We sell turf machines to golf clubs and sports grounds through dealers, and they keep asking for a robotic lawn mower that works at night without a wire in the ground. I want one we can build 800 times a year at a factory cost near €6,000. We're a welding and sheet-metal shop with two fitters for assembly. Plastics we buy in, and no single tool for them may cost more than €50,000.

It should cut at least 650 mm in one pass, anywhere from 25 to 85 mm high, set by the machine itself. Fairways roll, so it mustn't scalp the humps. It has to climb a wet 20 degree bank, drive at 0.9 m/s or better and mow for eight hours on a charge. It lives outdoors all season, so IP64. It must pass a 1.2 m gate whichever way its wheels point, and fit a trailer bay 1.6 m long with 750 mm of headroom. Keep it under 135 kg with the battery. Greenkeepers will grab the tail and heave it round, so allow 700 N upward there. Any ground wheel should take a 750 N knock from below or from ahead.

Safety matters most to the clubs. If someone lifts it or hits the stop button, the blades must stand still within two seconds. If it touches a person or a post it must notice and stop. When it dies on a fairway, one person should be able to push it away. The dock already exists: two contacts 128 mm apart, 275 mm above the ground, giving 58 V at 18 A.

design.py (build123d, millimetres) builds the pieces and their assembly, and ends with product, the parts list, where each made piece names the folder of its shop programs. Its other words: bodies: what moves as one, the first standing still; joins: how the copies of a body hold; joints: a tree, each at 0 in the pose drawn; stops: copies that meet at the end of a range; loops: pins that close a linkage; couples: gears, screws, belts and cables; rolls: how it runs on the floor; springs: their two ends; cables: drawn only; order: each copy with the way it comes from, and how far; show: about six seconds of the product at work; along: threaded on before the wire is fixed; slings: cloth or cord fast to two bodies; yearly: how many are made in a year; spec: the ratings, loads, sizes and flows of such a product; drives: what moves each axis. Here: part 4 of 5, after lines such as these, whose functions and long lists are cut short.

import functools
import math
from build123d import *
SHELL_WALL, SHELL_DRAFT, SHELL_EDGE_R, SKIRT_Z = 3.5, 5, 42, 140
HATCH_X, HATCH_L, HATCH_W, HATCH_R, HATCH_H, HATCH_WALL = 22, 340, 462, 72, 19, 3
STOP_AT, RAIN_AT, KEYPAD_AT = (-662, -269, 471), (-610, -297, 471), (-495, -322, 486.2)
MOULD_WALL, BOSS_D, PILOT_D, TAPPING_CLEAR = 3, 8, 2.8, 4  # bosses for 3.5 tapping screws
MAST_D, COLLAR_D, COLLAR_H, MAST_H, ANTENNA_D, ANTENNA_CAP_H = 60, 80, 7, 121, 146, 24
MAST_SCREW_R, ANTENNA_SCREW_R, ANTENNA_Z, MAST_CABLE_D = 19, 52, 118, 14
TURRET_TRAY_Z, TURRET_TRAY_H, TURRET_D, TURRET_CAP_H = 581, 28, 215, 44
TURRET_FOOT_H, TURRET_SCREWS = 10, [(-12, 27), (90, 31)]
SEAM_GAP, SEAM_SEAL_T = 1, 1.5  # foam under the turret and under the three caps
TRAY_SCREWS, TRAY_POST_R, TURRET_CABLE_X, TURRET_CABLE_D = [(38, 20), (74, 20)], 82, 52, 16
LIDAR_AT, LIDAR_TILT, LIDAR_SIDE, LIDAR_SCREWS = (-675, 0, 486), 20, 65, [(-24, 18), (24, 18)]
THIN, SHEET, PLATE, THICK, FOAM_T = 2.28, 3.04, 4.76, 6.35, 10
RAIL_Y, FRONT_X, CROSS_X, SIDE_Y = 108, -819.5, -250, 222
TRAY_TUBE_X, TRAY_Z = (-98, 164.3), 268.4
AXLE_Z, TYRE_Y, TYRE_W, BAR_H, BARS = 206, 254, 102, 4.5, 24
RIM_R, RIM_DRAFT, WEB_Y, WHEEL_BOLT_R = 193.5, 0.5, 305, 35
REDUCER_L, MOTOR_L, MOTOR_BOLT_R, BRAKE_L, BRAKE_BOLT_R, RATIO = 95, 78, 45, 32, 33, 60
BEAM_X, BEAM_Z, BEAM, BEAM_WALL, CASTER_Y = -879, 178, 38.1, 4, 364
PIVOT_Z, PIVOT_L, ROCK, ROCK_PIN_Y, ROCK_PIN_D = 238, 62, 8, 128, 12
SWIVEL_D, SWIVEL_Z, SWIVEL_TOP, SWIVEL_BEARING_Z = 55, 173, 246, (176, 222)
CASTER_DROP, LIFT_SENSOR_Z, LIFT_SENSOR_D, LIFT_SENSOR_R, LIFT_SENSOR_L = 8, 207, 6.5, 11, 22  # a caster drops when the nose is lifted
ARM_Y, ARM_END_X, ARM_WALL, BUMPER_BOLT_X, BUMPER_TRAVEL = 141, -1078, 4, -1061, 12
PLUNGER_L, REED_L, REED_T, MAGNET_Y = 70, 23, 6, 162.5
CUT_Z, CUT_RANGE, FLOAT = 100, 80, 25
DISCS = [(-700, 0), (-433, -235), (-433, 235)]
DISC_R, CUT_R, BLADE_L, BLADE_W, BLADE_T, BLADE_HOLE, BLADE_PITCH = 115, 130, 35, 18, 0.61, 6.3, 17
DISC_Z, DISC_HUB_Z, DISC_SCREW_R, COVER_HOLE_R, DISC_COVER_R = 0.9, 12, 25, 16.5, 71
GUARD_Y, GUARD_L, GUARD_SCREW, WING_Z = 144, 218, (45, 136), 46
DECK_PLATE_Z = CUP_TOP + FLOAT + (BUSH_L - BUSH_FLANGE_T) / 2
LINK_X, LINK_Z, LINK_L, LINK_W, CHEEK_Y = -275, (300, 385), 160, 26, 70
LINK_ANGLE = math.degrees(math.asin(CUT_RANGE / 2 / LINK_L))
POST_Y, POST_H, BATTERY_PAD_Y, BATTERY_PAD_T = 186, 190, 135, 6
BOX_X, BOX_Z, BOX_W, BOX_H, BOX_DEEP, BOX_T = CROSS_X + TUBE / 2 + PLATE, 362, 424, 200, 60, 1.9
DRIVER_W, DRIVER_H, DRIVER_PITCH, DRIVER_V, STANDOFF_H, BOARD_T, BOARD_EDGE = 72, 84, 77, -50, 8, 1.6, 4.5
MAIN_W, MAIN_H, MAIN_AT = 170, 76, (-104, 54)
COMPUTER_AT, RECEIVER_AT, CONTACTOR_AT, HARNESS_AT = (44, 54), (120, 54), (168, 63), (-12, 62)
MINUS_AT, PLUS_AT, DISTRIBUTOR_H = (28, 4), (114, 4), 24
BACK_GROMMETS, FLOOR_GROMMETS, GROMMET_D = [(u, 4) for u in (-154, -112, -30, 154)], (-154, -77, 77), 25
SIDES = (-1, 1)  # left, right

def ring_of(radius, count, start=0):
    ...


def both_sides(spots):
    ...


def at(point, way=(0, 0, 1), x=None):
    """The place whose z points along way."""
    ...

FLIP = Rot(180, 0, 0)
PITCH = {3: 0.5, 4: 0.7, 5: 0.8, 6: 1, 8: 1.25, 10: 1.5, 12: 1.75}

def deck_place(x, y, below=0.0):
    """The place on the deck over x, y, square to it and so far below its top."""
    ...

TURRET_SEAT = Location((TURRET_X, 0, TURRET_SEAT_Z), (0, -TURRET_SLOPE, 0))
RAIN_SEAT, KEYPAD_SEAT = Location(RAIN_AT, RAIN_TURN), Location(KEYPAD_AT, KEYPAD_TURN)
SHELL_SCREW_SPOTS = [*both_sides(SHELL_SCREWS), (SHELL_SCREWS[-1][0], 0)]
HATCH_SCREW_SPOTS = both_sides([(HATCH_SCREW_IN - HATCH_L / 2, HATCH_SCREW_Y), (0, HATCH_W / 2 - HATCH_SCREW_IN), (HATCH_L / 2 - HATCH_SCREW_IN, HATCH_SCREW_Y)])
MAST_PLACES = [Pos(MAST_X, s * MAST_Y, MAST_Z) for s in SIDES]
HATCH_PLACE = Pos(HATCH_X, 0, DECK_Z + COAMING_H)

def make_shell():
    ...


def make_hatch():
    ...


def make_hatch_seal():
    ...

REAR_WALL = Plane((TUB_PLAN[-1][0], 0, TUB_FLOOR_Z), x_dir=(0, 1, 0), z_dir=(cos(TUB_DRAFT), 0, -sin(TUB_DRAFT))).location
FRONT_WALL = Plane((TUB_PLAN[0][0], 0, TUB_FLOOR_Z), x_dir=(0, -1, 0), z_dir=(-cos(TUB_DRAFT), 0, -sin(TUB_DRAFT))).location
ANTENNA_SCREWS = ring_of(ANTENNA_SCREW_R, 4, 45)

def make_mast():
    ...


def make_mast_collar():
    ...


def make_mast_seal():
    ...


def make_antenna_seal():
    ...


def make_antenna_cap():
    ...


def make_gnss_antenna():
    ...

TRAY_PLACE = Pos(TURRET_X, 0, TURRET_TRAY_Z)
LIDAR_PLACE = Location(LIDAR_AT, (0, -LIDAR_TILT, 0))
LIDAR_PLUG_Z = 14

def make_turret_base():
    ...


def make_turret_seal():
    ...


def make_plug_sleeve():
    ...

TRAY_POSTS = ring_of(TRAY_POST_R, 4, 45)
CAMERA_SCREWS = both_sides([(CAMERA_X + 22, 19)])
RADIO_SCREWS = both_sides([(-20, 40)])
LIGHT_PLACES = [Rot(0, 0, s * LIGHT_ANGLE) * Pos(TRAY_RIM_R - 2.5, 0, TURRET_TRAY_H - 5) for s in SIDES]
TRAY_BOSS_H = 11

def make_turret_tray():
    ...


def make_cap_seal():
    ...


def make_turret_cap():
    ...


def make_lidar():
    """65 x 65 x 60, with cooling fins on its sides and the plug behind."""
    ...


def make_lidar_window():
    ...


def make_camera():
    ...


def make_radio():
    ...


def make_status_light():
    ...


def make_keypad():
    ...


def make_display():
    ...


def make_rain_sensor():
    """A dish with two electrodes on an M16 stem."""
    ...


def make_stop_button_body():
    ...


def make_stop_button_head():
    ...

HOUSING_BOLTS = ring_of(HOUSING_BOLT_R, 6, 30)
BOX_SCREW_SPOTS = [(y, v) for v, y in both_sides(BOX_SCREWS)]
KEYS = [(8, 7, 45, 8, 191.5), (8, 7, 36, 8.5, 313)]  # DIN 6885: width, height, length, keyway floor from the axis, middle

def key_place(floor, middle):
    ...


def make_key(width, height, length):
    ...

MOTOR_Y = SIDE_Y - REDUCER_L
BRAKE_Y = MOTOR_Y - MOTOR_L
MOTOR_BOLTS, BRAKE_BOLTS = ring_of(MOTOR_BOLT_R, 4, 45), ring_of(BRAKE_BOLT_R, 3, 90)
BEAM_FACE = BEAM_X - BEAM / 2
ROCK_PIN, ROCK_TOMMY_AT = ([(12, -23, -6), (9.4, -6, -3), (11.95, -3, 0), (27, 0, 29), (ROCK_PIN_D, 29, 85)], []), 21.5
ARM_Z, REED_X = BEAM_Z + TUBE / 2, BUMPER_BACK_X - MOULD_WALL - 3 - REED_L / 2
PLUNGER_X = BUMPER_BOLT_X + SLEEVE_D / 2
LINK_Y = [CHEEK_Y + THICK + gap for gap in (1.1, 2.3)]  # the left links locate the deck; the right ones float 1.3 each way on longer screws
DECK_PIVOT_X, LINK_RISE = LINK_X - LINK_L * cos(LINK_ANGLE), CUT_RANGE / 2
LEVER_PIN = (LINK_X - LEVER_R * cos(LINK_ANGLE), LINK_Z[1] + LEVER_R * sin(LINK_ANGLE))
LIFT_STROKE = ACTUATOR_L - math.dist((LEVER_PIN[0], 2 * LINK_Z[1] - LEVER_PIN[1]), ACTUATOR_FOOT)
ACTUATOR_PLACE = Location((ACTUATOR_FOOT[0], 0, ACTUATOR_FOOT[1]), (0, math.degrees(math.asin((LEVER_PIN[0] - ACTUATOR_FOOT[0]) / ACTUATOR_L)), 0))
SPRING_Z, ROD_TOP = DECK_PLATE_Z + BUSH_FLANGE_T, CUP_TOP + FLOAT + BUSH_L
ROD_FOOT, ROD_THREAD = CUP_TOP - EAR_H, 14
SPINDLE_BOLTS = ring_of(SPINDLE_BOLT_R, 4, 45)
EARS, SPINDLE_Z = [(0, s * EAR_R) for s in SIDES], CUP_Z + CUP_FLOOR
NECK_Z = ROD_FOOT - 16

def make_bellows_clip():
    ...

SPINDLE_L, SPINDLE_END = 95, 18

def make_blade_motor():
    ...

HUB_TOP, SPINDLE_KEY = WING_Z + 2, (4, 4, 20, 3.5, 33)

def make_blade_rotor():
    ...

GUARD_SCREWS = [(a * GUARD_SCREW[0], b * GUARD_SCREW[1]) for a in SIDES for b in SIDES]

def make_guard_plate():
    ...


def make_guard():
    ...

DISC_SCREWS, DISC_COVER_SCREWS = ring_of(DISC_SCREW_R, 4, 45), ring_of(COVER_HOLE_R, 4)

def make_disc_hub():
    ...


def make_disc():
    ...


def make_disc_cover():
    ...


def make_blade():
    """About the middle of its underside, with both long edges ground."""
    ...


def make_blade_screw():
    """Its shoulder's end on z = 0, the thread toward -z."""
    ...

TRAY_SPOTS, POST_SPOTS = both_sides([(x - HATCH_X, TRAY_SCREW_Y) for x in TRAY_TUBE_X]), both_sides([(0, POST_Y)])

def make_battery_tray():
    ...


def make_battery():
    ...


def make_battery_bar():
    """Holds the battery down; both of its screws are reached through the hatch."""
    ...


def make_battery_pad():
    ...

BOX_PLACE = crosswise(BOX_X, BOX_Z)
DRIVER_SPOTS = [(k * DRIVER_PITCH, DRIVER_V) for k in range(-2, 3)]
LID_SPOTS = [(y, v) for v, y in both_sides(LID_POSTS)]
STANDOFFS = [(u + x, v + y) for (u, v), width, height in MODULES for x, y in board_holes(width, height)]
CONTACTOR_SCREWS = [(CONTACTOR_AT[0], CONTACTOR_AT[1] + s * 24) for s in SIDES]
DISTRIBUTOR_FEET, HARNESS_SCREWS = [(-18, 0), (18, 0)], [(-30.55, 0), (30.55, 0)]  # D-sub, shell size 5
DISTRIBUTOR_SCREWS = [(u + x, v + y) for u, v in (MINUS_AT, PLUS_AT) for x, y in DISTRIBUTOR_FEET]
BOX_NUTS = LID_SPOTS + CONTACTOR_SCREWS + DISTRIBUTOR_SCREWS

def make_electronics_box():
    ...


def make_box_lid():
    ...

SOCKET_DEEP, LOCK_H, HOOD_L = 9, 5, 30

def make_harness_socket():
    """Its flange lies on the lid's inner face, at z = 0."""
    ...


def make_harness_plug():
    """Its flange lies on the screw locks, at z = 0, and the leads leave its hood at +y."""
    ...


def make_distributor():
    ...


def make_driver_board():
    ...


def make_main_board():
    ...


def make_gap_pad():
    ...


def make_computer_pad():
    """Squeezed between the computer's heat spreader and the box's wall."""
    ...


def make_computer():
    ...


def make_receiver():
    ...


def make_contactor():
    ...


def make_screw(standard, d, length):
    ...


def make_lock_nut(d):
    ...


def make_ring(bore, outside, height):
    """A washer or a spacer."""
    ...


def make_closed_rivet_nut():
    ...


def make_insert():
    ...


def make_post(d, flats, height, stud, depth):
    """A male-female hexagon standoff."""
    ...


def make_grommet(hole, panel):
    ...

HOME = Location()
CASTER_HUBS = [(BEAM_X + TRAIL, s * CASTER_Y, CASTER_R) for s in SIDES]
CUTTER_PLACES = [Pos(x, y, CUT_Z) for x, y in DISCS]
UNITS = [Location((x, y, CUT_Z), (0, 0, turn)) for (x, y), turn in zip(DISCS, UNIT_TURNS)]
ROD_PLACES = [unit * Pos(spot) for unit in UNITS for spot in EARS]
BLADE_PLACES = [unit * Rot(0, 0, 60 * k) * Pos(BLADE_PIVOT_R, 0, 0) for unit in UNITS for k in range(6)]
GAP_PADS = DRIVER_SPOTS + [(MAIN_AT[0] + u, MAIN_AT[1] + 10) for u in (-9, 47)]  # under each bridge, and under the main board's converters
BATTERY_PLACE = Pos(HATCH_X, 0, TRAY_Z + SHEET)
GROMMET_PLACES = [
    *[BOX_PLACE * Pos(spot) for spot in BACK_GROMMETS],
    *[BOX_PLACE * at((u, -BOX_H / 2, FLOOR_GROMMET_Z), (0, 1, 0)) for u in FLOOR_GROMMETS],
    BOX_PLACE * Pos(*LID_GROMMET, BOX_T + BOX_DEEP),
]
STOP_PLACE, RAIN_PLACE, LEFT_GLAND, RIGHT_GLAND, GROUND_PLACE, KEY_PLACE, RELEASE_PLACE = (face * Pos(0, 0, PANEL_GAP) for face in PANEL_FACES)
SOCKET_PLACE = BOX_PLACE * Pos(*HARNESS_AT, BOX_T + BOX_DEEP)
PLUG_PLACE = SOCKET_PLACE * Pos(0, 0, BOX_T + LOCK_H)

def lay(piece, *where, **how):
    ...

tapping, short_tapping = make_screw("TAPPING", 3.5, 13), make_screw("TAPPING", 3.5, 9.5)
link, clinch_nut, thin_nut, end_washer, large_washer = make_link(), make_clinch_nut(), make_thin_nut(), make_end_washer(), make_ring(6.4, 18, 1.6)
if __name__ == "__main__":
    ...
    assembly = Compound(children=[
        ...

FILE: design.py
        *lay(make_bellows_clip(), UNITS, z=NECK_Z + 3.5),  # Bellows clip
        *lay(make_blade_motor(), UNITS),  # Blade motor
        *lay(make_blade_rotor(), UNITS),  # Blade rotor
        *lay(make_guard_plate(), CUTTER_PLACES, z=WING_Z),  # Guard plate
        *lay(clinch_nut, CUTTER_PLACES, GUARD_SCREWS, WING_Z + PLATE),  # Guard nut
        *lay(make_screw("ISO4762", 5, 16), UNITS, SPINDLE_BOLTS, WING_Z, FLIP),  # Blade motor screw
        *lay(make_guard(), [place * Rot(0, 0, turn) for place in CUTTER_PLACES for turn in (180, 0)]),  # Guard
        *lay(make_screw("ISO7380", 4, 10), CUTTER_PLACES, GUARD_SCREWS, WING_Z - MOULD_WALL, FLIP),  # Guard screw
        *lay(make_key(*SPINDLE_KEY[:3]), UNITS, turn=key_place(*SPINDLE_KEY[3:])),  # Spindle key
        *lay(make_disc_hub(), UNITS),  # Disc hub
        *lay(make_ring(5.3, 15, 1), UNITS, z=SPINDLE_END - 1.5),  # Spindle washer
        *lay(make_screw("ISO4762", 5, 12), UNITS, z=SPINDLE_END - 1.5, turn=FLIP),  # Spindle screw
        *lay(make_disc(), UNITS),  # Disc
        *lay(make_insert(), BLADE_PLACES, z=DISC_Z, turn=FLIP),  # Disc insert
        *lay(make_screw("ISO4762", 4, 12), UNITS, DISC_SCREWS, DISC_HUB_Z - 3.5, FLIP),  # Disc screw
        *lay(make_disc_cover(), UNITS),  # Disc cover
        *lay(make_screw("ISO7045", 4, 10), UNITS, DISC_COVER_SCREWS, 1, FLIP),  # Disc cover screw
        *lay(make_blade(), BLADE_PLACES, [(BLADE_PITCH / 2, 0)]),  # Blade
        *lay(make_blade_screw(), BLADE_PLACES, z=DISC_Z, turn=FLIP),  # Blade screw
        # battery
        Pos(HATCH_X, 0, TRAY_Z) * make_battery_tray(),  # Battery tray-1
        *lay(make_screw("ISO7380", 5, 16), BATTERY_PLACE, TRAY_SPOTS),  # Battery tray screw
        BATTERY_PLACE * make_battery(),  # Battery-1
        *lay(make_post(6, 10, POST_H, 12, 15), BATTERY_PLACE, POST_SPOTS),  # Battery post
        *lay(make_lock_nut(6), BATTERY_PLACE, POST_SPOTS, -SHEET, FLIP),  # Post nut
        BATTERY_PLACE * Pos(0, 0, POST_H) * make_battery_bar(),  # Battery bar-1
        *lay(make_battery_pad(), BATTERY_PLACE, both_sides([(0, BATTERY_PAD_Y)]), POST_H - BATTERY_PAD_T),  # Battery pad
        *lay(make_screw("ISO7380", 6, 16), BATTERY_PLACE, POST_SPOTS, POST_H + PLATE),  # Bar screw
        # electronics
        BOX_PLACE * make_electronics_box(),  # Electronics box-1
        *lay(make_screw("ISO7380", 4, 8), BOX_PLACE, BOX_SCREW_SPOTS, BOX_T),  # Box screw
        *lay(make_ring(3, 4.2, STANDOFF_H), BOX_PLACE, STANDOFFS),  # Standoff
        *lay(clinch_nut, BOX_PLACE, BOX_NUTS, turn=FLIP),  # Box nut
        *lay(make_gap_pad(), BOX_PLACE, GAP_PADS, BOX_T),  # Gap pad
        BOX_PLACE * Pos(*COMPUTER_AT, BOX_T) * make_computer_pad(),  # Computer pad-1
        *lay(make_driver_board(), BOX_PLACE, DRIVER_SPOTS, STANDOFF_H),  # Driver board
        BOX_PLACE * Pos(*MAIN_AT, STANDOFF_H) * make_main_board(),  # Main board-1
        BOX_PLACE * Pos(*COMPUTER_AT, STANDOFF_H) * make_computer(),  # Computer-1
        BOX_PLACE * Pos(*RECEIVER_AT, STANDOFF_H) * make_receiver(),  # Receiver-1
        *lay(make_screw("ISO7045", 3, 8), BOX_PLACE, STANDOFFS, STANDOFF_H + BOARD_T),  # Board screw
        BOX_PLACE * Pos(*CONTACTOR_AT, BOX_T) * make_contactor(),  # Contactor-1
        *lay(make_screw("ISO7045", 4, 8), BOX_PLACE, CONTACTOR_SCREWS, BOX_T + 3),  # Contactor screw
        *lay(make_distributor(), BOX_PLACE, [MINUS_AT, PLUS_AT], BOX_T),  # Distributor
        *lay(make_screw("ISO7045", 4, 8), BOX_PLACE, DISTRIBUTOR_SCREWS, BOX_T + 3),  # Distributor screw
        *lay(make_post(4, 7, BOX_DEEP, 6, 10), BOX_PLACE, LID_SPOTS, BOX_T),  # Lid post
        BOX_PLACE * Pos(0, 0, BOX_T + BOX_DEEP) * make_box_lid(),  # Box lid-1
        *lay(make_screw("ISO7045", 4, 8), BOX_PLACE, LID_SPOTS, 2 * BOX_T + BOX_DEEP),  # Lid screw
        *lay(make_grommet(GROMMET_D, BOX_T), GROMMET_PLACES),  # Grommet
        SOCKET_PLACE * make_harness_socket(),  # Harness socket-1
        *lay(make_post(3, 5, LOCK_H, 5.5, 4.7), SOCKET_PLACE, HARNESS_SCREWS, BOX_T),  # Screw lock
        PLUG_PLACE * make_harness_plug(),  # Harness plug-1
        *lay(make_screw("ISO7045", 3, 6), PLUG_PLACE, HARNESS_SCREWS, 2),  # Plug screw
        # shell
        HOME * make_shell(),  # Shell-1
        *lay(make_ring(5.3, 10, 1), [deck_place(x, y) for x, y in SHELL_SCREW_SPOTS]),  # Shell washer
        *lay(make_screw("ISO7380", 5, 25), [deck_place(x, y) for x, y in SHELL_SCREW_SPOTS], z=1),  # Shell screw
        *lay(make_closed_rivet_nut(), HATCH_PLACE, HATCH_SCREW_SPOTS),  # Hatch nut
        HATCH_PLACE * make_hatch(),  # Hatch-1
        HATCH_PLACE * make_hatch_seal(),  # Hatch seal-1
        *lay(make_screw("ISO7380", 5, 20), HATCH_PLACE, HATCH_SCREW_SPOTS, 4),  # Hatch screw
        *lay(make_mast(), MAST_PLACES),  # Mast
        *lay(make_mast_collar(), MAST_PLACES),  # Mast collar
        *lay(make_mast_seal(), MAST_PLACES),  # Mast seal
        *lay(make_screw("TAPPING", 3.5, 16), MAST_PLACES, ring_of(MAST_SCREW_R, 3), -SHELL_WALL, FLIP),  # Mast screw
        *lay(make_gnss_antenna(), MAST_PLACES, z=ANTENNA_Z),  # GNSS antenna
        *lay(make_antenna_seal(), MAST_PLACES, z=MAST_H),  # Antenna seal
        *lay(make_antenna_cap(), MAST_PLACES, z=MAST_H + SEAM_GAP),  # Antenna cap
        *lay(tapping, MAST_PLACES, ANTENNA_SCREWS, ANTENNA_Z - MOULD_WALL, FLIP),  # Antenna screw

        TURRET_SEAT * make_turret_seal(),  # Turret seal-1
        TURRET_SEAT * make_turret_base(),  # Turret base-1
        *lay(make_screw("TAPPING", 3.5, 16), TURRET_SEAT, both_sides(TURRET_SCREWS), -SHELL_WALL, FLIP),  # Turret screw
        LIDAR_PLACE * at((40.7, 0, LIDAR_PLUG_Z), (1, 0, 0)) * make_plug_sleeve(),  # Plug sleeve-1
        LIDAR_PLACE * make_lidar(),  # LiDAR-1
        LIDAR_PLACE * make_lidar_window(),  # LiDAR window-1
        *lay(make_screw("ISO7045", 3, 8), LIDAR_PLACE, both_sides(LIDAR_SCREWS), -MOULD_WALL, FLIP),  # LiDAR screw
        TRAY_PLACE * make_turret_tray(),  # Turret tray-1
        *lay(tapping, TRAY_PLACE, both_sides(TRAY_SCREWS), -MOULD_WALL, FLIP),  # Tray screw
        TRAY_PLACE * make_camera(),  # Camera-1
        TRAY_PLACE * Pos(0, 0, TRAY_BOSS_H) * make_radio(),  # Radio-1
        *lay(short_tapping, TRAY_PLACE, CAMERA_SCREWS + RADIO_SCREWS, TRAY_BOSS_H + 2),  # Module screw
        *lay(make_status_light(), [TRAY_PLACE * place for place in LIGHT_PLACES]),  # Status light
        TRAY_PLACE * Pos(0, 0, TURRET_TRAY_H) * make_cap_seal(),  # Cap seal-1
        TRAY_PLACE * Pos(0, 0, TURRET_TRAY_H + SEAM_GAP) * make_turret_cap(),  # Turret cap-1
        *lay(tapping, TRAY_PLACE, TRAY_POSTS, TURRET_TRAY_H - MOULD_WALL, FLIP),  # Cap screw
        KEYPAD_SEAT * make_keypad(),  # Keypad-1
        KEYPAD_SEAT * make_display(),  # Display-1
        RAIN_PLACE * make_rain_sensor(),  # Rain sensor-1
        STOP_PLACE * make_stop_button_body(),  # Stop button-1
        STOP_PLACE * make_stop_button_head(),  # Stop button head-1
    ])


# ---------------------------------------------------------------- product
STEEL, WHITE, GREY, BLACK = "mild steel S235", "#ecebec plastic", "#3a3a3c paint", "#222224 plastic"


def made(material, finish, *names, **more):
    return {name: {"folder": name.lower().replace(" ", "_"), "material": material, "finish": finish, **more} for name in names}


def bought(what, *names, **more):
    return {name: {"bought": what, **more} for name in names}


def locked(screw, *names, **more):
    return bought(f"{screw} with locking patch", *names, **more)


def unit(what, material, finish, grams, *threads):
    return {"bought": what, "material": material, "finish": finish, "grams": grams, **({"threads": [t for group in threads for t in group]} if threads else {})}


def thread(male, d, z0, z1, spots=((0, 0),), pitch=None):
    return [{"male": male, "d": d, "pitch": pitch or PITCH[d], "from": [x, y, z0], "to": [x, y, z1]} for x, y in spots]


def copies(name, count=1, lot=0):
    """The lot-th so many copies of a piece."""
    return [f"{name}-{lot * count + k + 1}" for k in range(count)]


def kit(lot, *items):
    """The copies that make up the lot-th of several like groups; an item is a name, or a name and its count in each."""
    return [copy for item in items for copy in (copies(item, 1, lot) if isinstance(item, str) else copies(*item, lot))]


def joined(how, first, second):
    """Each of the longer list to its share of the shorter."""
    return [[copy, second[k * len(second) // len(first)], how] for k, copy in enumerate(first)]


def spot(place, *point):
    return [round(v, 2) for v in (place * Pos(point)).position]


def way_of(place, sign=1):
    return [round(sign * v, 4) for v in place.z_axis.direction]


def put(names, way=None, travel=40, **more):
    return {"put": [names] if isinstance(names, str) else names, **({"from": list(way), "travel": travel} if way else {}), **more}


def group(name, *steps):
    return {"group": name, "steps": list(steps)}


def hinge(name, on, moves, point, axis, **more):
    return {"name": name, "type": "hinge", "on": on, "moves": moves, "at": list(point), "axis": list(axis), **more}


def slide(name, on, moves, point, axis, limits, **more):
    return {**hinge(name, on, moves, point, axis, range=limits, **more), "type": "slide"}


HANDS = list(zip(range(2), SIDES, ("left", "right")))
CUTTERS = list(enumerate(("front", "left", "right")))
ABOVE, BELOW, AHEAD, BEHIND = (0, 0, 1), (0, 0, -1), (-1, 0, 0), (1, 0, 0)
DRIVE_MOTOR = "brushless motor 48 V 400 W 3000 rpm, 1.27 N m, frame 80, with Hall sensors and encoder"
REDUCER = f"planetary reducer 90, {RATIO}:1, 120 N m, keyed hollow shaft 24"
BRAKE = "fail-safe holding brake for an 80 motor, 2 N m, coil 24 V 11 W, with hand release lever"
BLADE_MOTOR = "sealed brushless motor 48 V 200 W 3000 rpm, 0.6 N m, 70 x 95, with Hall sensors"
ACTUATOR = "electric linear actuator 24 V, 1500 N, 6 mm/s, stroke 50, with potentiometer and end switches"
STOP_BUTTON = "emergency stop button 16 mm, 30 mm head, twist release, 2 NC, 24 V 3 A, IP65"
KEY_SWITCH = "key switch 16 mm, off and on, key removable when off, 60 V 1 A, IP65"
RELEASE = "rotary Bowden cable control with thumb-turn, two detents, M16 stem, stroke 12, IP65"
LIDAR = "3D LiDAR 360 x 59 degrees with inertial unit, 12 V 6.5 W, Ethernet"
KEYPAD = "self-adhesive membrane keypad with display and beeper, 5 V 0.5 W, serial"

pieces = {
    **made("ASA", WHITE, "Shell", "Hatch", "Mast", "Mast collar", "Antenna cap", "Turret cap", "Wheel cover", "Hub cap"),
    **made("ABS", "#dcdcdc plastic", "Tub"),
    **made("ASA", "#2b2b2d plastic", "Turret base", "Turret tray", "Bumper"),
    **made("PA6-GF30", WHITE, "Caster rim"),
    **made("PA6-GF30", BLACK, "Rim", "Disc", "Charging block"),
    **made("PP", BLACK, "Guard", "Disc cover"),
    **made("rubber NR", "black rubber", "Tyre", "Caster tyre"),
    **made("rubber EPDM", "black rubber", "Bellows", "Swivel cap", "Motor gasket"),
    **made("foam", "black foam", "Hatch seal", "Turret seal", "Cap seal", "Antenna seal", "Mast seal", "Housing seal", "Pivot seal", "Rock pin seal", "Arm seal", "Tail seal"),  # closed-cell EPDM, with an adhesive back
    **made(STEEL, GREY, "Rail", "Cross tube", "Tray tube", "Front plate", "Pivot boss", "Front rib", "Side plate", "Rear plate", "Bulkhead", "Tower", "Floor strap", "Floor tab", "Actuator lug"),
    **made(STEEL, GREY, "Beam", "Swivel housing", "Swivel gusset", "Saddle", "Pivot sleeve", "Bumper arm", "Arm gusset", "Arm rib", "Under plate", "Fork", "Fork pad", "Bumper core", "Charging arm"),
    **made("structural steel S355", GREY, "Stem"),
    **made("wear steel 450 HB", GREY, "Scraper"),
    **made(STEEL, "zinc steel", "Handle", "Lower link", "Upper link", "Lift shaft", "Lift lever", "Deck plate", "Deck cheek", "Guard plate", "Battery tray", "Battery bar"),
    **made(STEEL, "zinc steel", "End washer", "Axle washer", folder="end_washer"),
    **made("steel C45", "zinc steel", "Wheel shaft", "Wheel hub"),
    **made("alloy steel 42CrMo4", "zinc steel", "Pivot pin"),  # from quenched and tempered bar, as the rock pins
    **made("alloy steel 42CrMo4", "zinc steel", "Rock pin", threads=thread(True, *ROCK_PIN[0][0])),
    **made("free-cutting steel 11SMnPb30", "zinc steel", "Axle tube", "Axle ring", "Bumper sleeve"),
    **made("aluminium 6061-T6", "aluminium", "Bearing housing", "Disc hub"),
    **made("aluminium 5052-H32", "aluminium", "Electronics box", "Box lid"),
    **made("aluminium A380", "aluminium", "Motor cup"),
    **made("acetal (POM)", "white plastic", "Plunger"),
    **made("spring steel", "zinc steel", "Bumper spring", "Float spring"),
    **made("brass C360", "nickel", "Charging pin"),
    **made("stainless steel 420", "stainless steel", "Blade"),
    **made("FR4", "green", "Driver board", "Main board"),
    "Drive motor": unit(DRIVE_MOTOR, "aluminium and steel", "black paint", 1450, thread(False, 4, BRAKE_Y, BRAKE_Y + 11, BRAKE_BOLTS)),
    "Drive rotor": unit(DRIVE_MOTOR, "steel", "bright steel", 550),
    "Reducer": unit(REDUCER, "steel", "blackened steel", 3000, thread(False, 6, SIDE_Y, SIDE_Y - 14, HOUSING_BOLTS), thread(False, 5, MOTOR_Y, MOTOR_Y + 14, MOTOR_BOLTS)),
    "Reducer output": unit(REDUCER, "steel", "bright steel", 1000),
    "Reducer input": unit(REDUCER, "steel", "bright steel", 330),
    "Brake": unit(BRAKE, STEEL, "zinc steel", 630),
    "Brake disc": unit(BRAKE, "steel hub, aluminium disc with linings", "black linings", 53),
    "Blade motor": unit(BLADE_MOTOR, "aluminium and steel", "black paint", 950, thread(False, 5, SPINDLE_Z, SPINDLE_Z + 12, SPINDLE_BOLTS)),
    "Blade rotor": unit(BLADE_MOTOR, "steel", "bright steel", 480, thread(False, 5, SPINDLE_END, SPINDLE_END + 14)),
    "Actuator": unit(ACTUATOR, "aluminium and zinc", "aluminium", 690),
    "Actuator rod": unit(ACTUATOR, "stainless steel", "chrome", 217),
    "Battery": unit("lithium iron phosphate battery 51.2 V 40 Ah, 40 A lasting and 80 A for 10 s, with protection board, fuse, thermistor and CAN", "ABS and cells", BLACK, 19000),
    "Battery post": unit("male-female hexagon standoff M6 x 190 + 12, 10 across flats, steel", "zinc steel", "zinc steel", 128, thread(True, 6, 0, -12), thread(False, 6, POST_H, POST_H - 15)),
    "Battery pad": unit("self-adhesive closed-cell foam pad 60 x 25 x 6", "foam", "black foam", 1.2),
    "Charge diode": unit("potted ideal diode module 80 V 25 A, self-adhesive, 60 x 18 x 14", "aluminium and resin", "black aluminium", 30),
    "Distributor": unit("covered single-pole distribution block 100 A, one way of 16 mm2 and six of 4 mm2", "PA6 and brass", BLACK, 50),
    "Harness socket": unit("combination D-sub socket 43W2 with two coaxial contacts, M3 threaded flange", "tin-plated steel and PBT", "tin-plated steel", 24, thread(False, 3, 0, -4, HARNESS_SCREWS)),
    "Harness plug": unit("combination D-sub plug 43W2 with two coaxial contacts and a side-entry hood", "PBT", BLACK, 45),
    "Screw lock": unit("D-sub screw lock M3 x 5 + 5.5, 5 across flats, brass", "brass", "nickel", 1, thread(True, 3, 0, -5.5), thread(False, 3, LOCK_H, LOCK_H - 4.7)),
    "Key switch": unit(KEY_SWITCH, "zinc", "chrome", 24, thread(True, 16, 0, -11, pitch=1.5)),
    "Switch key": unit(KEY_SWITCH, "brass", "nickel", 16),
    "Release control": unit(RELEASE, "PA6", BLACK, 30, thread(True, 16, 0, -13, pitch=1.5)),
    "Release knob": unit(RELEASE, "PA6", BLACK, 5),
    "Lift sensor": unit("smooth-barrel inductive proximity sensor 6.5 x 22, flush, range 2 mm, NPN normally open, 12 V 10 mA, IP67", "stainless steel", "stainless steel", 4),
    "Ground sensor": unit("ultrasonic proximity switch M16 x 1.5, 30 to 300 mm, NPN normally open, 12 V 20 mA, IP67", "PBT", BLACK, 16, thread(True, 16, 0, -12, pitch=1.5)),
    "Type plate": unit("self-adhesive aluminium type plate 56 x 56 x 1", "aluminium", "aluminium", 8.5),
    "Computer": unit("single-board vision computer with a heat spreader on its underside, 12 V 15 W", "aluminium", "black aluminium", 120),
    "Computer pad": unit("self-adhesive soft thermal gap pad 72 x 48 x 2, 3 W/m K", "silicone", "grey silicone", 20),
    "Receiver": unit("dual-antenna RTK receiver board, 5 V 1 W", "FR4", "green plastic", 25),
    "Contactor": unit("DC contactor 60 V 100 A, coil 24 V 2 W, with auxiliary contact", "PA6", BLACK, 190),
    "Gap pad": unit("self-adhesive soft thermal gap pad 54 x 24 x 8, 3 W/m K", "silicone", "grey silicone", 30),
    "GNSS antenna": unit("multi-band GNSS patch antenna 118 mm, 5 V 0.2 W, SMA", "FR4 and ceramic", "green plastic", 150),
    "LiDAR": unit(LIDAR, "aluminium", "#4a4f57 paint", 235, thread(False, 3, 0, 7, both_sides(LIDAR_SCREWS))),
    "LiDAR window": unit(LIDAR, "glass", "#123f46 plastic", 30),
    "Camera": unit("wide-angle camera module, 5 V 1 W, IP67", "aluminium", "#c8c8c8 paint", 35),
    "Radio": unit("Wi-Fi, Bluetooth and 4G module with antennas, 5 V 3 W", "FR4", "green plastic", 45),
    "Status light": unit("potted LED strip light 30 mm, 12 V 0.5 W", "PC", "white plastic", 2),
    "Keypad": unit(KEYPAD, "PET", "#e2e2e2 plastic", 35),
    "Display": unit(KEYPAD, "glass", "black plastic", 3),
    "Rain sensor": unit("two-electrode rain sensor, M16 stem, 5 V", "ABS", WHITE, 8, thread(True, 16, 0, -14, pitch=1.5)),
    "Stop button": unit(STOP_BUTTON, "PA6", "#c9c9c9 plastic", 10, thread(True, 16, 0, -11, pitch=1.5)),
    "Stop button head": unit(STOP_BUTTON, "PA6", "#c0282c plastic", 6),
    "Reed sensor": unit("potted reed proximity sensor 23 x 14 x 6 with slotted flange, normally open, IP67, 30 V 0.5 A", "PBT", BLACK, 3),
    "Ring terminal": unit("bent ring terminal M8 for 4 mm2", "copper", "tin", 2),
    "Gland": unit("cable gland M16 x 1.5, nickel-plated brass, for 5 to 10 mm", "brass", "nickel", 22, thread(True, 16, 0, -10, pitch=1.5)),
    "Four-hole insert": unit("multiple sealing insert for an M16 gland, 4 x 3 mm, NBR", "rubber", "black rubber", 0.6),
    "Two-hole insert": unit("multiple sealing insert for an M16 gland, 2 x 4 mm, NBR", "rubber", "black rubber", 0.6),
    "Panel nut": unit("lock nut M16 x 1.5, 22 across flats", "PA6", BLACK, 1.3, thread(False, 16, 0, 5, pitch=1.5)),
    "Vent": unit("breather drain M12 x 1.5 with sintered filter, IP66", "PA6", BLACK, 2, thread(True, 12, 0, -9, pitch=1.5)),
    "Vent nut": unit("slotted lock nut M12 x 1.5 for a breather drain, 17 across flats", "PA6", BLACK, 0.6, thread(False, 12, 0, 4, pitch=1.5)),
    "Grommet": {**unit("rubber grommet for a 25 mm hole, 25 x 19, 2 mm panel", "rubber", "black rubber", 3), "flexible": True},
    "Deck grommet": {**unit("rubber grommet for a 34 mm hole, 34 x 28, 6 mm panel", "rubber", "black rubber", 4), "flexible": True},
    "Beam grommet": {**unit("rubber grommet for a 13 mm hole, 13 x 7, 4 mm panel", "rubber", "black rubber", 1.2), "flexible": True},
    "Panel seal": unit("flat sealing washer M16, 16 x 20 x 1.2, EPDM", "rubber EPDM", "black rubber", 0.16),
    "Vent seal": unit("flat sealing washer M12, 12 x 16 x 1.2, EPDM", "rubber EPDM", "black rubber", 0.12),
    "Plug sleeve": unit("rubber sleeve 12 x 16.6 x 8, EPDM", "rubber", "black rubber", 1),
    "Cable clip": unit("self-adhesive nylon cable clip 19 x 18, for 10 mm", "PA6", BLACK, 1.2),
    "Rim seal": unit("self-adhesive closed-cell foam tape 6 x 6", "foam", "black foam", 16),
    "Shaft seal": unit("rotary shaft seal 30 x 52 x 7, type AS, NBR", "rubber", "black rubber", 20),
    "Pivot bush": unit("flanged composite bush 25 x 28 x 21.5, flange 35", "steel with bronze and PTFE lining", "tin-plated steel", 24),
    "Link bush": unit("flanged composite bush 10 x 12 x 7, flange 18", "steel with bronze and PTFE lining", "tin-plated steel", 2.8),
    "Link screw": unit("shoulder screw 10 x 8, M8, ISO 7379, 12.9", "alloy steel 12.9", "blackened steel", 19, thread(True, 8, 0, -13)),
    "Long link screw": unit("shoulder screw 10 x 10, M8, ISO 7379, 12.9", "alloy steel 12.9", "blackened steel", 20, thread(True, 8, 0, -13)),
    "Actuator pin": unit("shoulder screw 6 x 30, M5, ISO 7379, 12.9", "alloy steel 12.9", "blackened steel", 10.5, thread(True, 5, 0, -9.5)),
    "Float bush": unit("linear ball bush 12 x 21 x 57, long, sealed, with an oval flange in the middle, 657 N", "bearing steel", "nickel", 100),
    "Float rod": unit("linear shaft 12 h6 x 102, 60 HRC, hard chromed, both ends tapped M6", "bearing steel", "chrome", 85, thread(False, 6, ROD_FOOT, ROD_FOOT + ROD_THREAD), thread(False, 6, ROD_TOP, ROD_TOP - ROD_THREAD)),
    "Blade screw": unit("mower blade screw M4 x 7, shoulder 6 x 1, with locking patch", "stainless steel", "stainless steel", 2, thread(True, 4, 0, -7)),
    "Shell nut": unit("blind rivet nut M5 with spacer head 10 x 4.5, sheet 3-5.5, steel", "zinc steel", "zinc steel", 3.7, thread(False, 5, -9, -14.5)),
    "Hatch nut": unit("closed-end blind rivet nut M5, flat head with seal, sheet 3-5.5, steel", "zinc steel", "zinc steel", 2.9, thread(False, 5, -9, -17.5)),
    "Frame nut": unit("blind rivet nut M5, countersunk head, sheet 1.5-3.5, steel", "zinc steel", "zinc steel", 1.5, thread(False, 5, -6, -11.5)),
    "Lid post": unit("male-female hexagon standoff M4 x 60 + 6, 7 across flats, brass", "brass", "nickel", 21, thread(True, 4, 0, -6), thread(False, 4, BOX_DEEP, BOX_DEEP - 10)),
    "Arm spacer": unit("spacer sleeve 6.4 x 12 x 20, steel", "zinc steel", "zinc steel", 12.7),
    "Scraper spacer": unit("spacer sleeve 6.4 x 12 x 12, steel", "zinc steel", "zinc steel", 7.6),
    "Wheel limiter": unit("knurled compression limiter 6.4 x 10 x 4, steel", "zinc steel", "zinc steel", 1.5),
    "Bellows clip": {**unit("stainless steel band clip 90 x 7", "stainless steel", "stainless steel", 9), "flexible": True},
    "Shaft circlip": {**unit("shaft circlip DIN 471 25 x 1.2, groove 23.9 x 1.3", "spring steel", "blackened spring steel", 1.9), "flexible": True},
    "Stem circlip": {**unit("shaft circlip DIN 471 20 x 1.2, groove 19 x 1.3", "spring steel", "blackened spring steel", 1.3), "flexible": True},
    **{name: unit(f"parallel key DIN6885 A {b} x {h} x {l}, steel C45", "steel C45", "bright steel", round(b * h * l * 0.0075, 1)) for name, (b, h, l, *_) in zip(("Reducer key", "Hub key", "Spindle key"), (*KEYS, SPINDLE_KEY))},
    "Floor washer": unit("sealing washer M5, 16 x 2, stainless steel with bonded EPDM", "stainless steel", "stainless steel", 1.6),
    "Spindle washer": unit("large washer ISO7093 M5, 15 x 1, zinc steel", "zinc steel", "zinc steel", 1.2),
    **{name: unit("large washer ISO7093 M6, 18 x 1.6, zinc steel", "zinc steel", "zinc steel", 2.8) for name in ("Wheel washer", "Rod washer")},
    "Under plate washer": unit("large washer ISO7093 M4, 12 x 1, zinc steel", "zinc steel", "zinc steel", 0.8),
    "Float washer": unit("penny washer M6, 30 x 1.5, zinc steel", "zinc steel", "zinc steel", 7.9),
    "Pivot washer": unit("heavy washer DIN 6340 M12, 35 x 5, hardened steel", "zinc steel", "zinc steel", 32),
    **{f"{name} bearing {ring}": unit(f"sealed deep groove ball bearing {size}", "bearing steel", "bright steel", round(grams * share))
       for name, size, grams in (("Wheel", "6205-2RS, 25 x 52 x 15", 128), ("Swivel", "6004-2RS, 20 x 42 x 12", 69), ("Caster", "6201-2RS, 12 x 32 x 10", 37)) for ring, share in (("inner", 0.3), ("outer", 0.7))},
    **bought("ISO4762 M4x40", "Brake screw"),
    **bought("ISO4762 M5x20", "Drive motor screw"),
    **bought("ISO4762 M6x30", "Housing screw"),
    **locked("ISO4762 M3x10", "Reed screw", finish="stainless steel"),
    **locked("ISO4762 M4x8", "Bush screw"),
    **locked("ISO4762 M4x8", "Back screw", finish="black zinc flake"),
    **locked("ISO4762 M4x12", "Disc screw", finish="stainless steel"),
    **locked("ISO4762 M5x12", "Spindle screw", finish="stainless steel"),
    **locked("ISO4762 M5x16", "Blade motor screw", finish="stainless steel"),
    **locked("ISO4762 M6x16", "Wheel screw", finish="zinc flake"),
    **locked("ISO4762 M6x25", "Scraper screw", finish="stainless steel"),
    **locked("ISO4762 M6x35", "Arm screw", finish="zinc flake"),
    **locked("ISO4762 M8x20", "End screw", "Axle screw", "Handle screw", finish="zinc flake"),
    **locked("ISO7380 M4x8", "Under plate screw", "Box screw", finish="stainless steel"),
    **locked("ISO7380 M4x8", "Face screw", finish="black zinc flake"),
    **locked("ISO7380 M4x10", "Guard screw", finish="stainless steel"),
    **locked("ISO7380 M5x12", "Tab screw", finish="stainless steel"),
    **locked("ISO7380 M5x16", "Battery tray screw"),
    **locked("ISO7380 M5x20", "Floor screw", finish="stainless steel"),
    **locked("ISO7380 M5x25", "Shell screw", finish="stainless steel"),
    **locked("ISO7380 M6x12", "Float screw", "Rod screw"),
    **locked("ISO7380 M6x16", "Bar screw"),
    **locked("ISO7045 M3x8", "LiDAR screw", "Board screw"),
    **locked("ISO7045 M4x10", "Disc cover screw", finish="stainless steel"),
    **bought("ISO7380 M5x20", "Hatch screw", finish="stainless steel"),
    **bought("ISO7380 M8x45", "Bumper bolt", finish="stainless steel"),
    **bought("ISO7045 M3x6", "Plug screw"),
    **bought("ISO7045 M4x8", "Contactor screw", "Distributor screw", "Lid screw"),
    **bought("ISO4017 M12x110", "Axle bolt", finish="black zinc flake"),
    **bought("TAPPING 3.5x9.5", "Module screw"),
    **bought("TAPPING 3.5x13", "Wheel cover screw", "Core screw", "Antenna screw", "Tray screw", "Cap screw", finish="stainless steel"),
    **bought("TAPPING 3.5x16", "Mast screw", "Turret screw", "Block screw", finish="stainless steel"),
    **bought("ISO4035 M8", "Link nut", "Pin nut", finish="stainless steel"),
    **bought("ISO7040 M5", "Actuator pin nut"),
    **bought("ISO7040 M6", "Post nut"),
    **bought("ISO7040 M8", "Bumper nut", "Terminal nut", finish="stainless steel"),
    **bought("ISO7040 M12", "Pivot nut", "Rock pin nut", "Axle nut", finish="black zinc flake"),
    **bought("NYLON M5", "Shell washer"),  # seals the screw's hole
    **bought("MAGNET 6x3", "Magnet"),
    **bought("CLINCH M4", "Guard nut", "Box nut", "Core nut"),
    **bought("STANDOFF M3x8", "Standoff"),
    **bought("INSERT M4x6", "Disc insert"),
}

bodies = {
    "chassis": ["Tub-1"],
    "front axle": kit(0, "Beam", "Pivot sleeve", "Under plate", "Beam grommet", ("Swivel bearing outer", 4), ("Arm gusset", 4), ("Arm rib", 4), ("Under plate washer", 12), ("Under plate screw", 12), ("Reed screw", 4),
                      *[(name, 2) for name in ("Swivel housing", "Swivel gusset", "Swivel cap", "Saddle", "Pivot bush", "Bumper arm", "Bumper spring", "Reed sensor", "Lift sensor")]),
    "bumper": kit(0, "Bumper", "Bumper core", ("Core screw", 8), ("Core nut", 6), ("Back screw", 4), *[(name, 2) for name in ("Bumper sleeve", "Bumper bolt", "Bumper nut", "Face screw", "Magnet", "Plunger")]),  # the plungers only bear on the sleeves
    "actuator": ["Actuator-1"],
    "actuator rod": ["Actuator rod-1"],
    "upper link": kit(0, ("Upper link", 2), "Lift shaft", ("Lift lever", 2)) + copies("Link bush", 4, 1) + kit(1, "Actuator pin", "Actuator pin nut"),
    "deck": kit(0, "Deck plate", ("Deck cheek", 2), ("Deck grommet", 3), ("Float bush", 6), ("Bush screw", 12), ("Float spring", 6)) + kit(0, ("Link screw", 4), ("Long link screw", 4), ("Link nut", 8))[1::2],
    "stop button": ["Stop button head-1"],
    "key": ["Switch key-1"],
    "brake release": ["Release knob-1"],
}
joints = [
    hinge("axle rock", "chassis", "front axle", (BEAM_X, 0, PIVOT_Z), BEHIND, range=[-ROCK, ROCK], holds_by="load"),
    slide("bumper", "front axle", "bumper", (BUMPER_BOLT_X, 0, BEAM_Z), BEHIND, [0, BUMPER_TRAVEL]),  # hit at one tip, it swings about the other bolt
    hinge("actuator swing", "chassis", "actuator", ACTUATOR_PLACE.position, (0, 1, 0), range=[-5, 5]),
    slide("lift", "actuator", "actuator rod", (LEVER_PIN[0], 0, LEVER_PIN[1]), way_of(ACTUATOR_PLACE), [-round(LIFT_STROKE, 1), 0]),
    hinge("upper link", "chassis", "upper link", (LINK_X, 0, LINK_Z[1]), (0, -1, 0), range=[0, round(2 * LINK_ANGLE, 1)]),
    hinge("deck", "upper link", "deck", (DECK_PIVOT_X, 0, LINK_Z[1] + LINK_RISE), (0, 1, 0), range=[0, round(2 * LINK_ANGLE, 1)]),
    slide("stop button", "chassis", "stop button", STOP_AT, BELOW, [0, 4]),
    hinge("key", "chassis", "key", spot(KEY_PLACE, 0, 0, 0), way_of(KEY_PLACE), range=[0, 90], holds_by=["Key switch-1", "Switch key-1"]),
    hinge("brake release", "chassis", "brake release", spot(RELEASE_PLACE, 0, 0, 0), way_of(RELEASE_PLACE), range=[0, 90], holds_by=["Release control-1", "Release knob-1"]),
]
loops = [{"between": ["actuator rod", "upper link"], "at": [LEVER_PIN[0], 0, LEVER_PIN[1]], "axis": [0, 1, 0]}]
stops = [
    {"joint": "axle rock", "at": -ROCK, "between": ["Beam-1", "Rock pin-1"]},
    {"joint": "axle rock", "at": ROCK, "between": ["Beam-1", "Rock pin-2"]},
    *[{"joint": "bumper", "at": end, "between": ["Bumper sleeve-1", "Bumper arm-1"]} for end in (0, BUMPER_TRAVEL)],
]
drives = [{"joint": "lift", "by": ["Actuator-1", "Actuator rod-1"], "rated": 1500, "peak": 1500, "speed": 6}]
couples, springs = [], []
for k, s, hand in HANDS:
    bodies[f"{hand} wheel"] = kit(k, "Wheel shaft", "Reducer output", "Shaft circlip", "Reducer key", "Hub key", "Wheel hub", "End washer", "End screw", "Rim", "Tyre", "Wheel cover", "Hub cap",
                                  ("Wheel bearing inner", 2), ("Wheel cover screw", 6), ("Wheel limiter", 6), ("Wheel washer", 6), ("Wheel screw", 6))
    bodies[f"{hand} rotor"] = kit(k, "Drive rotor", "Reducer input", "Brake disc")
    bodies[f"{hand} swivel"] = kit(k, ("Swivel bearing inner", 2))
    bodies[f"{hand} caster"] = kit(k, "Fork", "Fork pad", "Stem", "Stem circlip", "Axle tube", "Axle bolt", "Axle nut", ("Caster bearing inner", 2), ("Axle ring", 2))
    bodies[f"{hand} caster wheel"] = kit(k, "Caster tyre", ("Caster rim", 2), ("Caster bearing outer", 2))
    bodies[f"{hand} lower link"] = kit(k, "Lower link", ("Link bush", 2))
    joints += [
        hinge(f"{hand} wheel", "chassis", f"{hand} wheel", (0, s * WEB_Y, AXLE_Z), (0, -1, 0)),
        hinge(f"{hand} rotor", "chassis", f"{hand} rotor", (0, s * MOTOR_Y, AXLE_Z), (0, -1, 0)),
        hinge(f"{hand} swivel", "front axle", f"{hand} swivel", (BEAM_X, s * CASTER_Y, SWIVEL_Z), ABOVE),
        slide(f"{hand} caster drop", f"{hand} swivel", f"{hand} caster", (BEAM_X, s * CASTER_Y, LIFT_SENSOR_Z), BELOW, [0, CASTER_DROP], holds_by="load"),
        hinge(f"{hand} caster wheel", f"{hand} caster", f"{hand} caster wheel", CASTER_HUBS[k], (0, -1, 0)),
        hinge(f"{hand} lower link", "chassis", f"{hand} lower link", (LINK_X, s * LINK_Y[k], LINK_Z[0]), (0, -1, 0), range=[0, round(2 * LINK_ANGLE, 1)]),
    ]
    loops += [{"between": [f"{hand} lower link", "deck"], "at": [DECK_PIVOT_X, s * LINK_Y[k], LINK_Z[0] + LINK_RISE], "axis": [0, 1, 0]}]
    stops += [{"joint": f"{hand} caster drop", "at": end, "between": [f"{name}-{k + 1}", ring]} for end, name, ring in zip((0, CASTER_DROP), ("Stem", "Stem circlip"), bodies[f"{hand} swivel"])]
    couples += [{"follows": f"{hand} rotor", "drive": f"{hand} wheel", "ratio": RATIO, "between": kit(k, "Reducer input", "Reducer output"), "unit": True}]
    drives += [{"joint": f"{hand} wheel", "by": kit(k, "Drive motor", "Drive rotor"), "rated": 65, "peak": 110, "speed": 300, "brake": True}]
    springs += [{"copy": f"Bumper spring-{k + 1}", "from": ["bumper", [PLUNGER_X + PLUNGER_L, s * ARM_Y, ARM_Z]], "to": ["front axle", [BEAM_FACE, s * ARM_Y, ARM_Z]]}]
for k, name in CUTTERS:
    bodies[f"{name} unit"] = kit(k, "Motor cup", "Motor gasket", "Bellows", "Bellows clip", "Blade motor", "Guard plate", ("Float rod", 2), ("Float washer", 2), ("Float screw", 2), ("Rod washer", 2), ("Rod screw", 2),
                                 ("Guard", 2), ("Guard nut", 4), ("Guard screw", 4), ("Blade motor screw", 4))
    bodies[f"{name} disc"] = kit(k, "Blade rotor", "Spindle key", "Disc hub", "Spindle washer", "Spindle screw", "Disc", "Disc cover", ("Disc screw", 4), ("Disc cover screw", 4), ("Disc insert", 6), ("Blade screw", 6))
    joints += [
        slide(f"{name} float", "deck", f"{name} unit", (*DISCS[k], CUT_Z + DECK_PLATE_Z), ABOVE, [0, FLOAT]),
        hinge(f"{name} disc", f"{name} unit", f"{name} disc", (*DISCS[k], CUT_Z), ABOVE),
    ]
    stops += [{"joint": f"{name} float", "at": end, "between": [copy, f"Float bush-{2 * k + 1}"]} for end, copy in ((0, f"Float washer-{2 * k + 1}"), (FLOAT, f"Motor cup-{k + 1}"))]
    drives += [{"joint": f"{name} disc", "by": kit(k, "Blade motor", "Blade rotor"), "rated": 0.6, "peak": 1.8, "speed": 18000}]
    springs += [{"copy": f"Float spring-{2 * k + n + 1}", "from": ["deck", spot(place, 0, 0, SPRING_Z)], "to": [f"{name} unit", spot(place, 0, 0, ROD_TOP)]} for n, place in enumerate(ROD_PLACES[2 * k:2 * k + 2])]
    for n in range(6 * k, 6 * k + 6):
        bodies[f"blade {n + 1}"] = [f"Blade-{n + 1}"]
        joints += [hinge(f"blade {n + 1}", f"{name} disc", f"blade {n + 1}", BLADE_PLACES[n].position, ABOVE)]

joins = [
    *[join for first, second in [
        (copies("Rail", 2), ["Front plate-1"]), (copies("Rail", 2), ["Cross tube-1"]), (copies("Rail", 2), ["Floor strap-1"]), (["Pivot boss-1", "Front rib-1"], ["Front plate-1"]), (copies("Rail", 2), ["Front rib-1"]),
        *[(copies("Side plate", 2), [other]) for other in ("Cross tube-1", "Tray tube-1", "Tray tube-2", "Bulkhead-1")],
        (["Rear plate-1"], ["Tray tube-2"]), (["Bulkhead-1"], ["Cross tube-1"]), (copies("Tower", 2), ["Cross tube-1"]), (copies("Tower", 2), ["Bulkhead-1"]),
        (copies("Floor tab", 4), ["Rail-1", "Side plate-1", "Rail-2", "Side plate-2"]), (copies("Actuator lug", 2), ["Floor strap-1"]),
        *[(copies(name, 2), ["Beam-1"]) for name in ("Swivel housing", "Swivel gusset", "Saddle", "Bumper arm")],
        (copies("Swivel gusset", 2), copies("Swivel housing", 2)), (copies("Saddle", 2), ["Pivot sleeve-1"]), (copies("Arm gusset", 4), copies("Bumper arm", 2)), (copies("Arm gusset", 4), ["Beam-1"]),
        (copies("Arm rib", 4), copies("Bumper arm", 2)), (copies("Arm rib", 4), ["Beam-1"]),
        (copies("Stem", 2), copies("Fork", 2)), (copies("Fork pad", 2), copies("Fork", 2)), (copies("Stem", 2), copies("Fork pad", 2)),
        (copies("Upper link", 2), ["Lift shaft-1"]), (copies("Lift lever", 2), ["Lift shaft-1"]), (copies("Deck cheek", 2), ["Deck plate-1"]),
    ] for join in joined("weld", first, second)],
    *[join for first, second in [
        (copies("Wheel bearing inner", 4), copies("Wheel shaft", 2)), (copies("Wheel limiter", 12), copies("Rim", 2)), (copies("Float rod", 6), copies("Motor cup", 3)),
        (copies("Swivel bearing outer", 4), copies("Swivel housing", 2)), (copies("Caster bearing outer", 4), copies("Caster rim", 4)),
        (copies("Shaft seal", 2), copies("Bearing housing", 2)), (copies("Swivel cap", 2), copies("Swivel housing", 2)), (["Plug sleeve-1"], ["Turret base-1"]), (kit(0, "Four-hole insert", "Two-hole insert"), copies("Gland", 2)),
        (copies("Pivot bush", 2), ["Pivot sleeve-1"]), (copies("Link bush", 8), copies("Lower link", 2) + copies("Upper link", 2)),
        (copies("Guard nut", 12), copies("Guard plate", 3)), (copies("Box nut", len(BOX_NUTS)), ["Electronics box-1"]), (copies("Standoff", len(STANDOFFS)), ["Electronics box-1"]), (copies("Core nut", 6), ["Bumper core-1"]),
        (copies("Disc insert", 18), copies("Disc", 3)),  # knurled, and melted in with a hot punch
        (copies("Bellows", 3), copies("Motor cup", 3)),  # the band clip squeezes the neck onto the cup, and the foot's groove snaps into the tub
    ] for join in joined("press", first, second)],
    *[join for first, second in [
        (copies("Tyre", 2), copies("Rim", 2)), (copies("Caster rim", 4), copies("Caster tyre", 2)), (["Rim seal-1"], ["Tub-1"]), (["Hatch seal-1", "Turret seal-1"], ["Shell-1"]), (["Keypad-1"], ["Shell-1"]),
        (copies("Mast collar", 2), copies("Mast", 2)), (copies("Status light", 2), ["Turret tray-1"]), (copies("Housing seal", 2), copies("Side plate", 2)), (kit(0, "Pivot seal", ("Rock pin seal", 2)), ["Front plate-1"]),
        (["Arm seal-1"], ["Charging arm-1"]), (copies("Mast seal", 2), copies("Mast collar", 2)), (copies("Antenna seal", 2), copies("Mast", 2)), (["Cap seal-1"], ["Turret tray-1"]),
        (kit(0, ("Gap pad", len(GAP_PADS)), "Computer pad"), ["Electronics box-1"]), (copies("Magnet", 2), ["Bumper-1"]), (copies("Cable clip", 6), copies("Rail", 2)), (["Charge diode-1"], ["Rail-2"]),
        (copies("Tail seal", 6), ["Rear plate-1"]), (copies("Type plate", 2), ["Tub-1"]), (copies("Lift sensor", 2), copies("Swivel housing", 2)), (copies("Battery pad", 2), ["Battery bar-1"]),
        (["Camera-1"], ["Turret tray-1"]),  # a bead of silicone seals the lens; the screws carry the camera
    ] for join in joined("glue", first, second)],
    *joined("crimp", copies("Shell nut", 21), ["Tub-1"]), *joined("crimp", copies("Hatch nut", 6), ["Shell-1"]),
    *joined("crimp", copies("Frame nut", 8), ["Rail-1", "Rail-2", *["Cross tube-1"] * 2, *["Tray tube-1"] * 2, *["Tray tube-2"] * 2]),
    *joined("snap", copies("Grommet", 7), ["Electronics box-1"]), ["Grommet-8", "Box lid-1", "snap"], ["Beam grommet-1", "Beam-1", "snap"],
    *joined("snap", copies("Deck grommet", 3), ["Deck plate-1"]), *joined("snap", copies("Hub cap", 2), copies("Wheel cover", 2)),
    *joined("clamp", copies("Bellows clip", 3), copies("Bellows", 3)),
]

LIFT_OUT, PIVOT_SCREWS = [0, 0, 350], [copies("Link screw", 4), copies("Long link screw", 4)]
REAR_WAY, FRONT_WAY = way_of(REAR_WALL), way_of(FRONT_WALL)
TURRET_WAY, LIDAR_WAY = way_of(TURRET_SEAT), way_of(LIDAR_PLACE)
LIDAR_PATH = [spot(Rot(0, -LIDAR_TILT, 0), *move) for move in ((-13, 0, 0), (0, 0, 80))]


def against(way):
    return [-v for v in way]


def drive_steps(k, out):
    """Motor, brake and reducer go in from above, the axle unit and the wheel from outside."""
    inward, bearings = against(out), [kit(2 * k + n, "Wheel bearing inner", "Wheel bearing outer") for n in range(2)]
    return [
        group(f"gear motor {k + 1}", put(kit(k, "Reducer", "Reducer output", "Reducer input")), put(kit(k, "Drive motor", "Drive rotor"), inward), put(kit(k, ("Drive motor screw", 4)), inward),
              put(kit(k, "Brake", "Brake disc"), inward), put(kit(k, ("Brake screw", 3)), inward, 50)),
        put(f"@gear motor {k + 1}", ABOVE, 400),
        group(f"axle unit {k + 1}", put(kit(k, "Wheel shaft")), put(bearings[1], inward, 130), put(kit(k, "Bearing housing"), inward, 130), put(bearings[0], inward, 80), put(kit(k, "Shaft circlip"), inward, 60),
              put(kit(k, "Shaft seal"), out, 60), put(kit(k, "Reducer key", "Hub key"), AHEAD, 10)),
        put(f"@axle unit {k + 1}", out, 90), put(kit(k, ("Housing screw", 6)), out), put(kit(k, "Wheel hub"), out, 50), put(kit(k, "End washer"), out), put(kit(k, "End screw"), out),
        group(f"wheel {k + 1}", put(kit(k, "Rim")), put(kit(k, ("Wheel limiter", 6)), out, 60), put(kit(k, "Tyre"), out, 110), put(kit(k, "Wheel cover"), out), put(kit(k, ("Wheel cover screw", 6)), inward)),
        put(f"@wheel {k + 1}", out, 120), put(kit(k, ("Wheel washer", 6)), out, 60), put(kit(k, ("Wheel screw", 6)), out, 70), put(kit(k, "Hub cap"), out),
    ]


def caster_steps(k):
    left, right = (0, -1, 0), (0, 1, 0)
    wheel, swivel = ([kit(2 * k + n, f"{name} bearing inner", f"{name} bearing outer") for n in range(2)] for name in ("Caster", "Swivel"))
    return [
        group(f"caster wheel {k + 1}", put(kit(k, "Caster tyre")), put(f"Caster rim-{2 * k + 1}", left, 50), put(f"Caster rim-{2 * k + 2}", right, 50), put(wheel[0], left), put(kit(k, "Axle tube"), right, 80),
              put(wheel[1], right), put(f"Axle ring-{2 * k + 1}", left), put(f"Axle ring-{2 * k + 2}", right)),
        group(f"caster {k + 1}", put(kit(k, "Fork")), put(kit(k, "Fork pad"), BELOW, 130), put(kit(k, "Stem"), ABOVE), put(f"@caster wheel {k + 1}", BELOW, 150), put(kit(k, "Axle bolt"), right, 120), put(kit(k, "Axle nut"), left)),
        put(kit(k, "Lift sensor"), path=[[0, SIDES[k] * 15, 0], [0, 0, 60]]), put(swivel[0], BELOW), put(swivel[1], ABOVE), put(f"@caster {k + 1}", BELOW, 90), put(kit(k, "Stem circlip"), ABOVE), put(kit(k, "Swivel cap"), ABOVE),
    ]


def cutter_steps(k):
    """Guards and disc go on from below."""
    return [
        group(f"guards {k + 1}", put(kit(k, "Guard plate")), put(kit(k, ("Guard nut", 4)), ABOVE), put(kit(k, ("Guard", 2)), BELOW), put(kit(k, ("Guard screw", 4)), BELOW, 70)),
        put(f"@guards {k + 1}", BELOW, 60), put(kit(k, ("Blade motor screw", 4)), BELOW), put(kit(k, "Disc hub"), BELOW), put(kit(k, "Spindle washer"), BELOW), put(kit(k, "Spindle screw"), BELOW),
        group(f"disc {k + 1}", put(kit(k, "Disc")), put(kit(k, ("Disc insert", 6)), BELOW), put(kit(k, ("Blade", 6)), BELOW), put(kit(k, ("Blade screw", 6)), BELOW)),
        put(f"@disc {k + 1}", BELOW), put(kit(k, ("Disc screw", 4)), BELOW), put(kit(k, "Disc cover"), BELOW), put(kit(k, ("Disc cover screw", 4)), BELOW),
    ]


def mast_steps(k):
    return [
        group(f"mast {k + 1}", put(kit(k, "Mast")), put(kit(k, "Mast collar"), BELOW), put(kit(k, "Mast seal"), BELOW), put(kit(k, "GNSS antenna", "Antenna seal"), ABOVE), put(kit(k, "Antenna cap"), ABOVE), put(kit(k, ("Antenna screw", 4)), BELOW)),
        put(f"@mast {k + 1}", ABOVE), put(kit(k, ("Mast screw", 3)), BELOW),
    ]


def sideways(*lots, travel=40):
    """Left copies from the left and right ones from the right; with a negative travel, from the middle."""
    return [put(names, (0, s * math.copysign(1, travel), 0), abs(travel)) for names, s in zip(lots, SIDES)]


order = [
    # the frame is welded in its jig, bored and coated
    put("Cross tube-1"), put(copies("Rail", 2), ABOVE, 60), put("Front plate-1", AHEAD), put("Front rib-1", BELOW), put("Pivot boss-1", BEHIND), put("Floor strap-1", ABOVE, 60), put(copies("Actuator lug", 2), ABOVE),
    put("Bulkhead-1", BEHIND), put(copies("Tower", 2), AHEAD), *sideways("Side plate-1", "Side plate-2"), put(copies("Tray tube", 2), ABOVE), put("Rear plate-1", BEHIND), put(copies("Floor tab", 4), BELOW),
    put(copies("Frame nut", 4), BELOW), put(copies("Frame nut", 4, 1) + kit(0, ("Cable clip", 6), "Charge diode"), ABOVE),
    # the deck is built up with its motors and hung on its links
    put(["Actuator-1", "Actuator rod-1"], ABOVE), put("Actuator pin-1", path=[[0, 52, 0], LIFT_OUT]), put("Actuator pin nut-1", path=[[0, -15, 0], LIFT_OUT]),
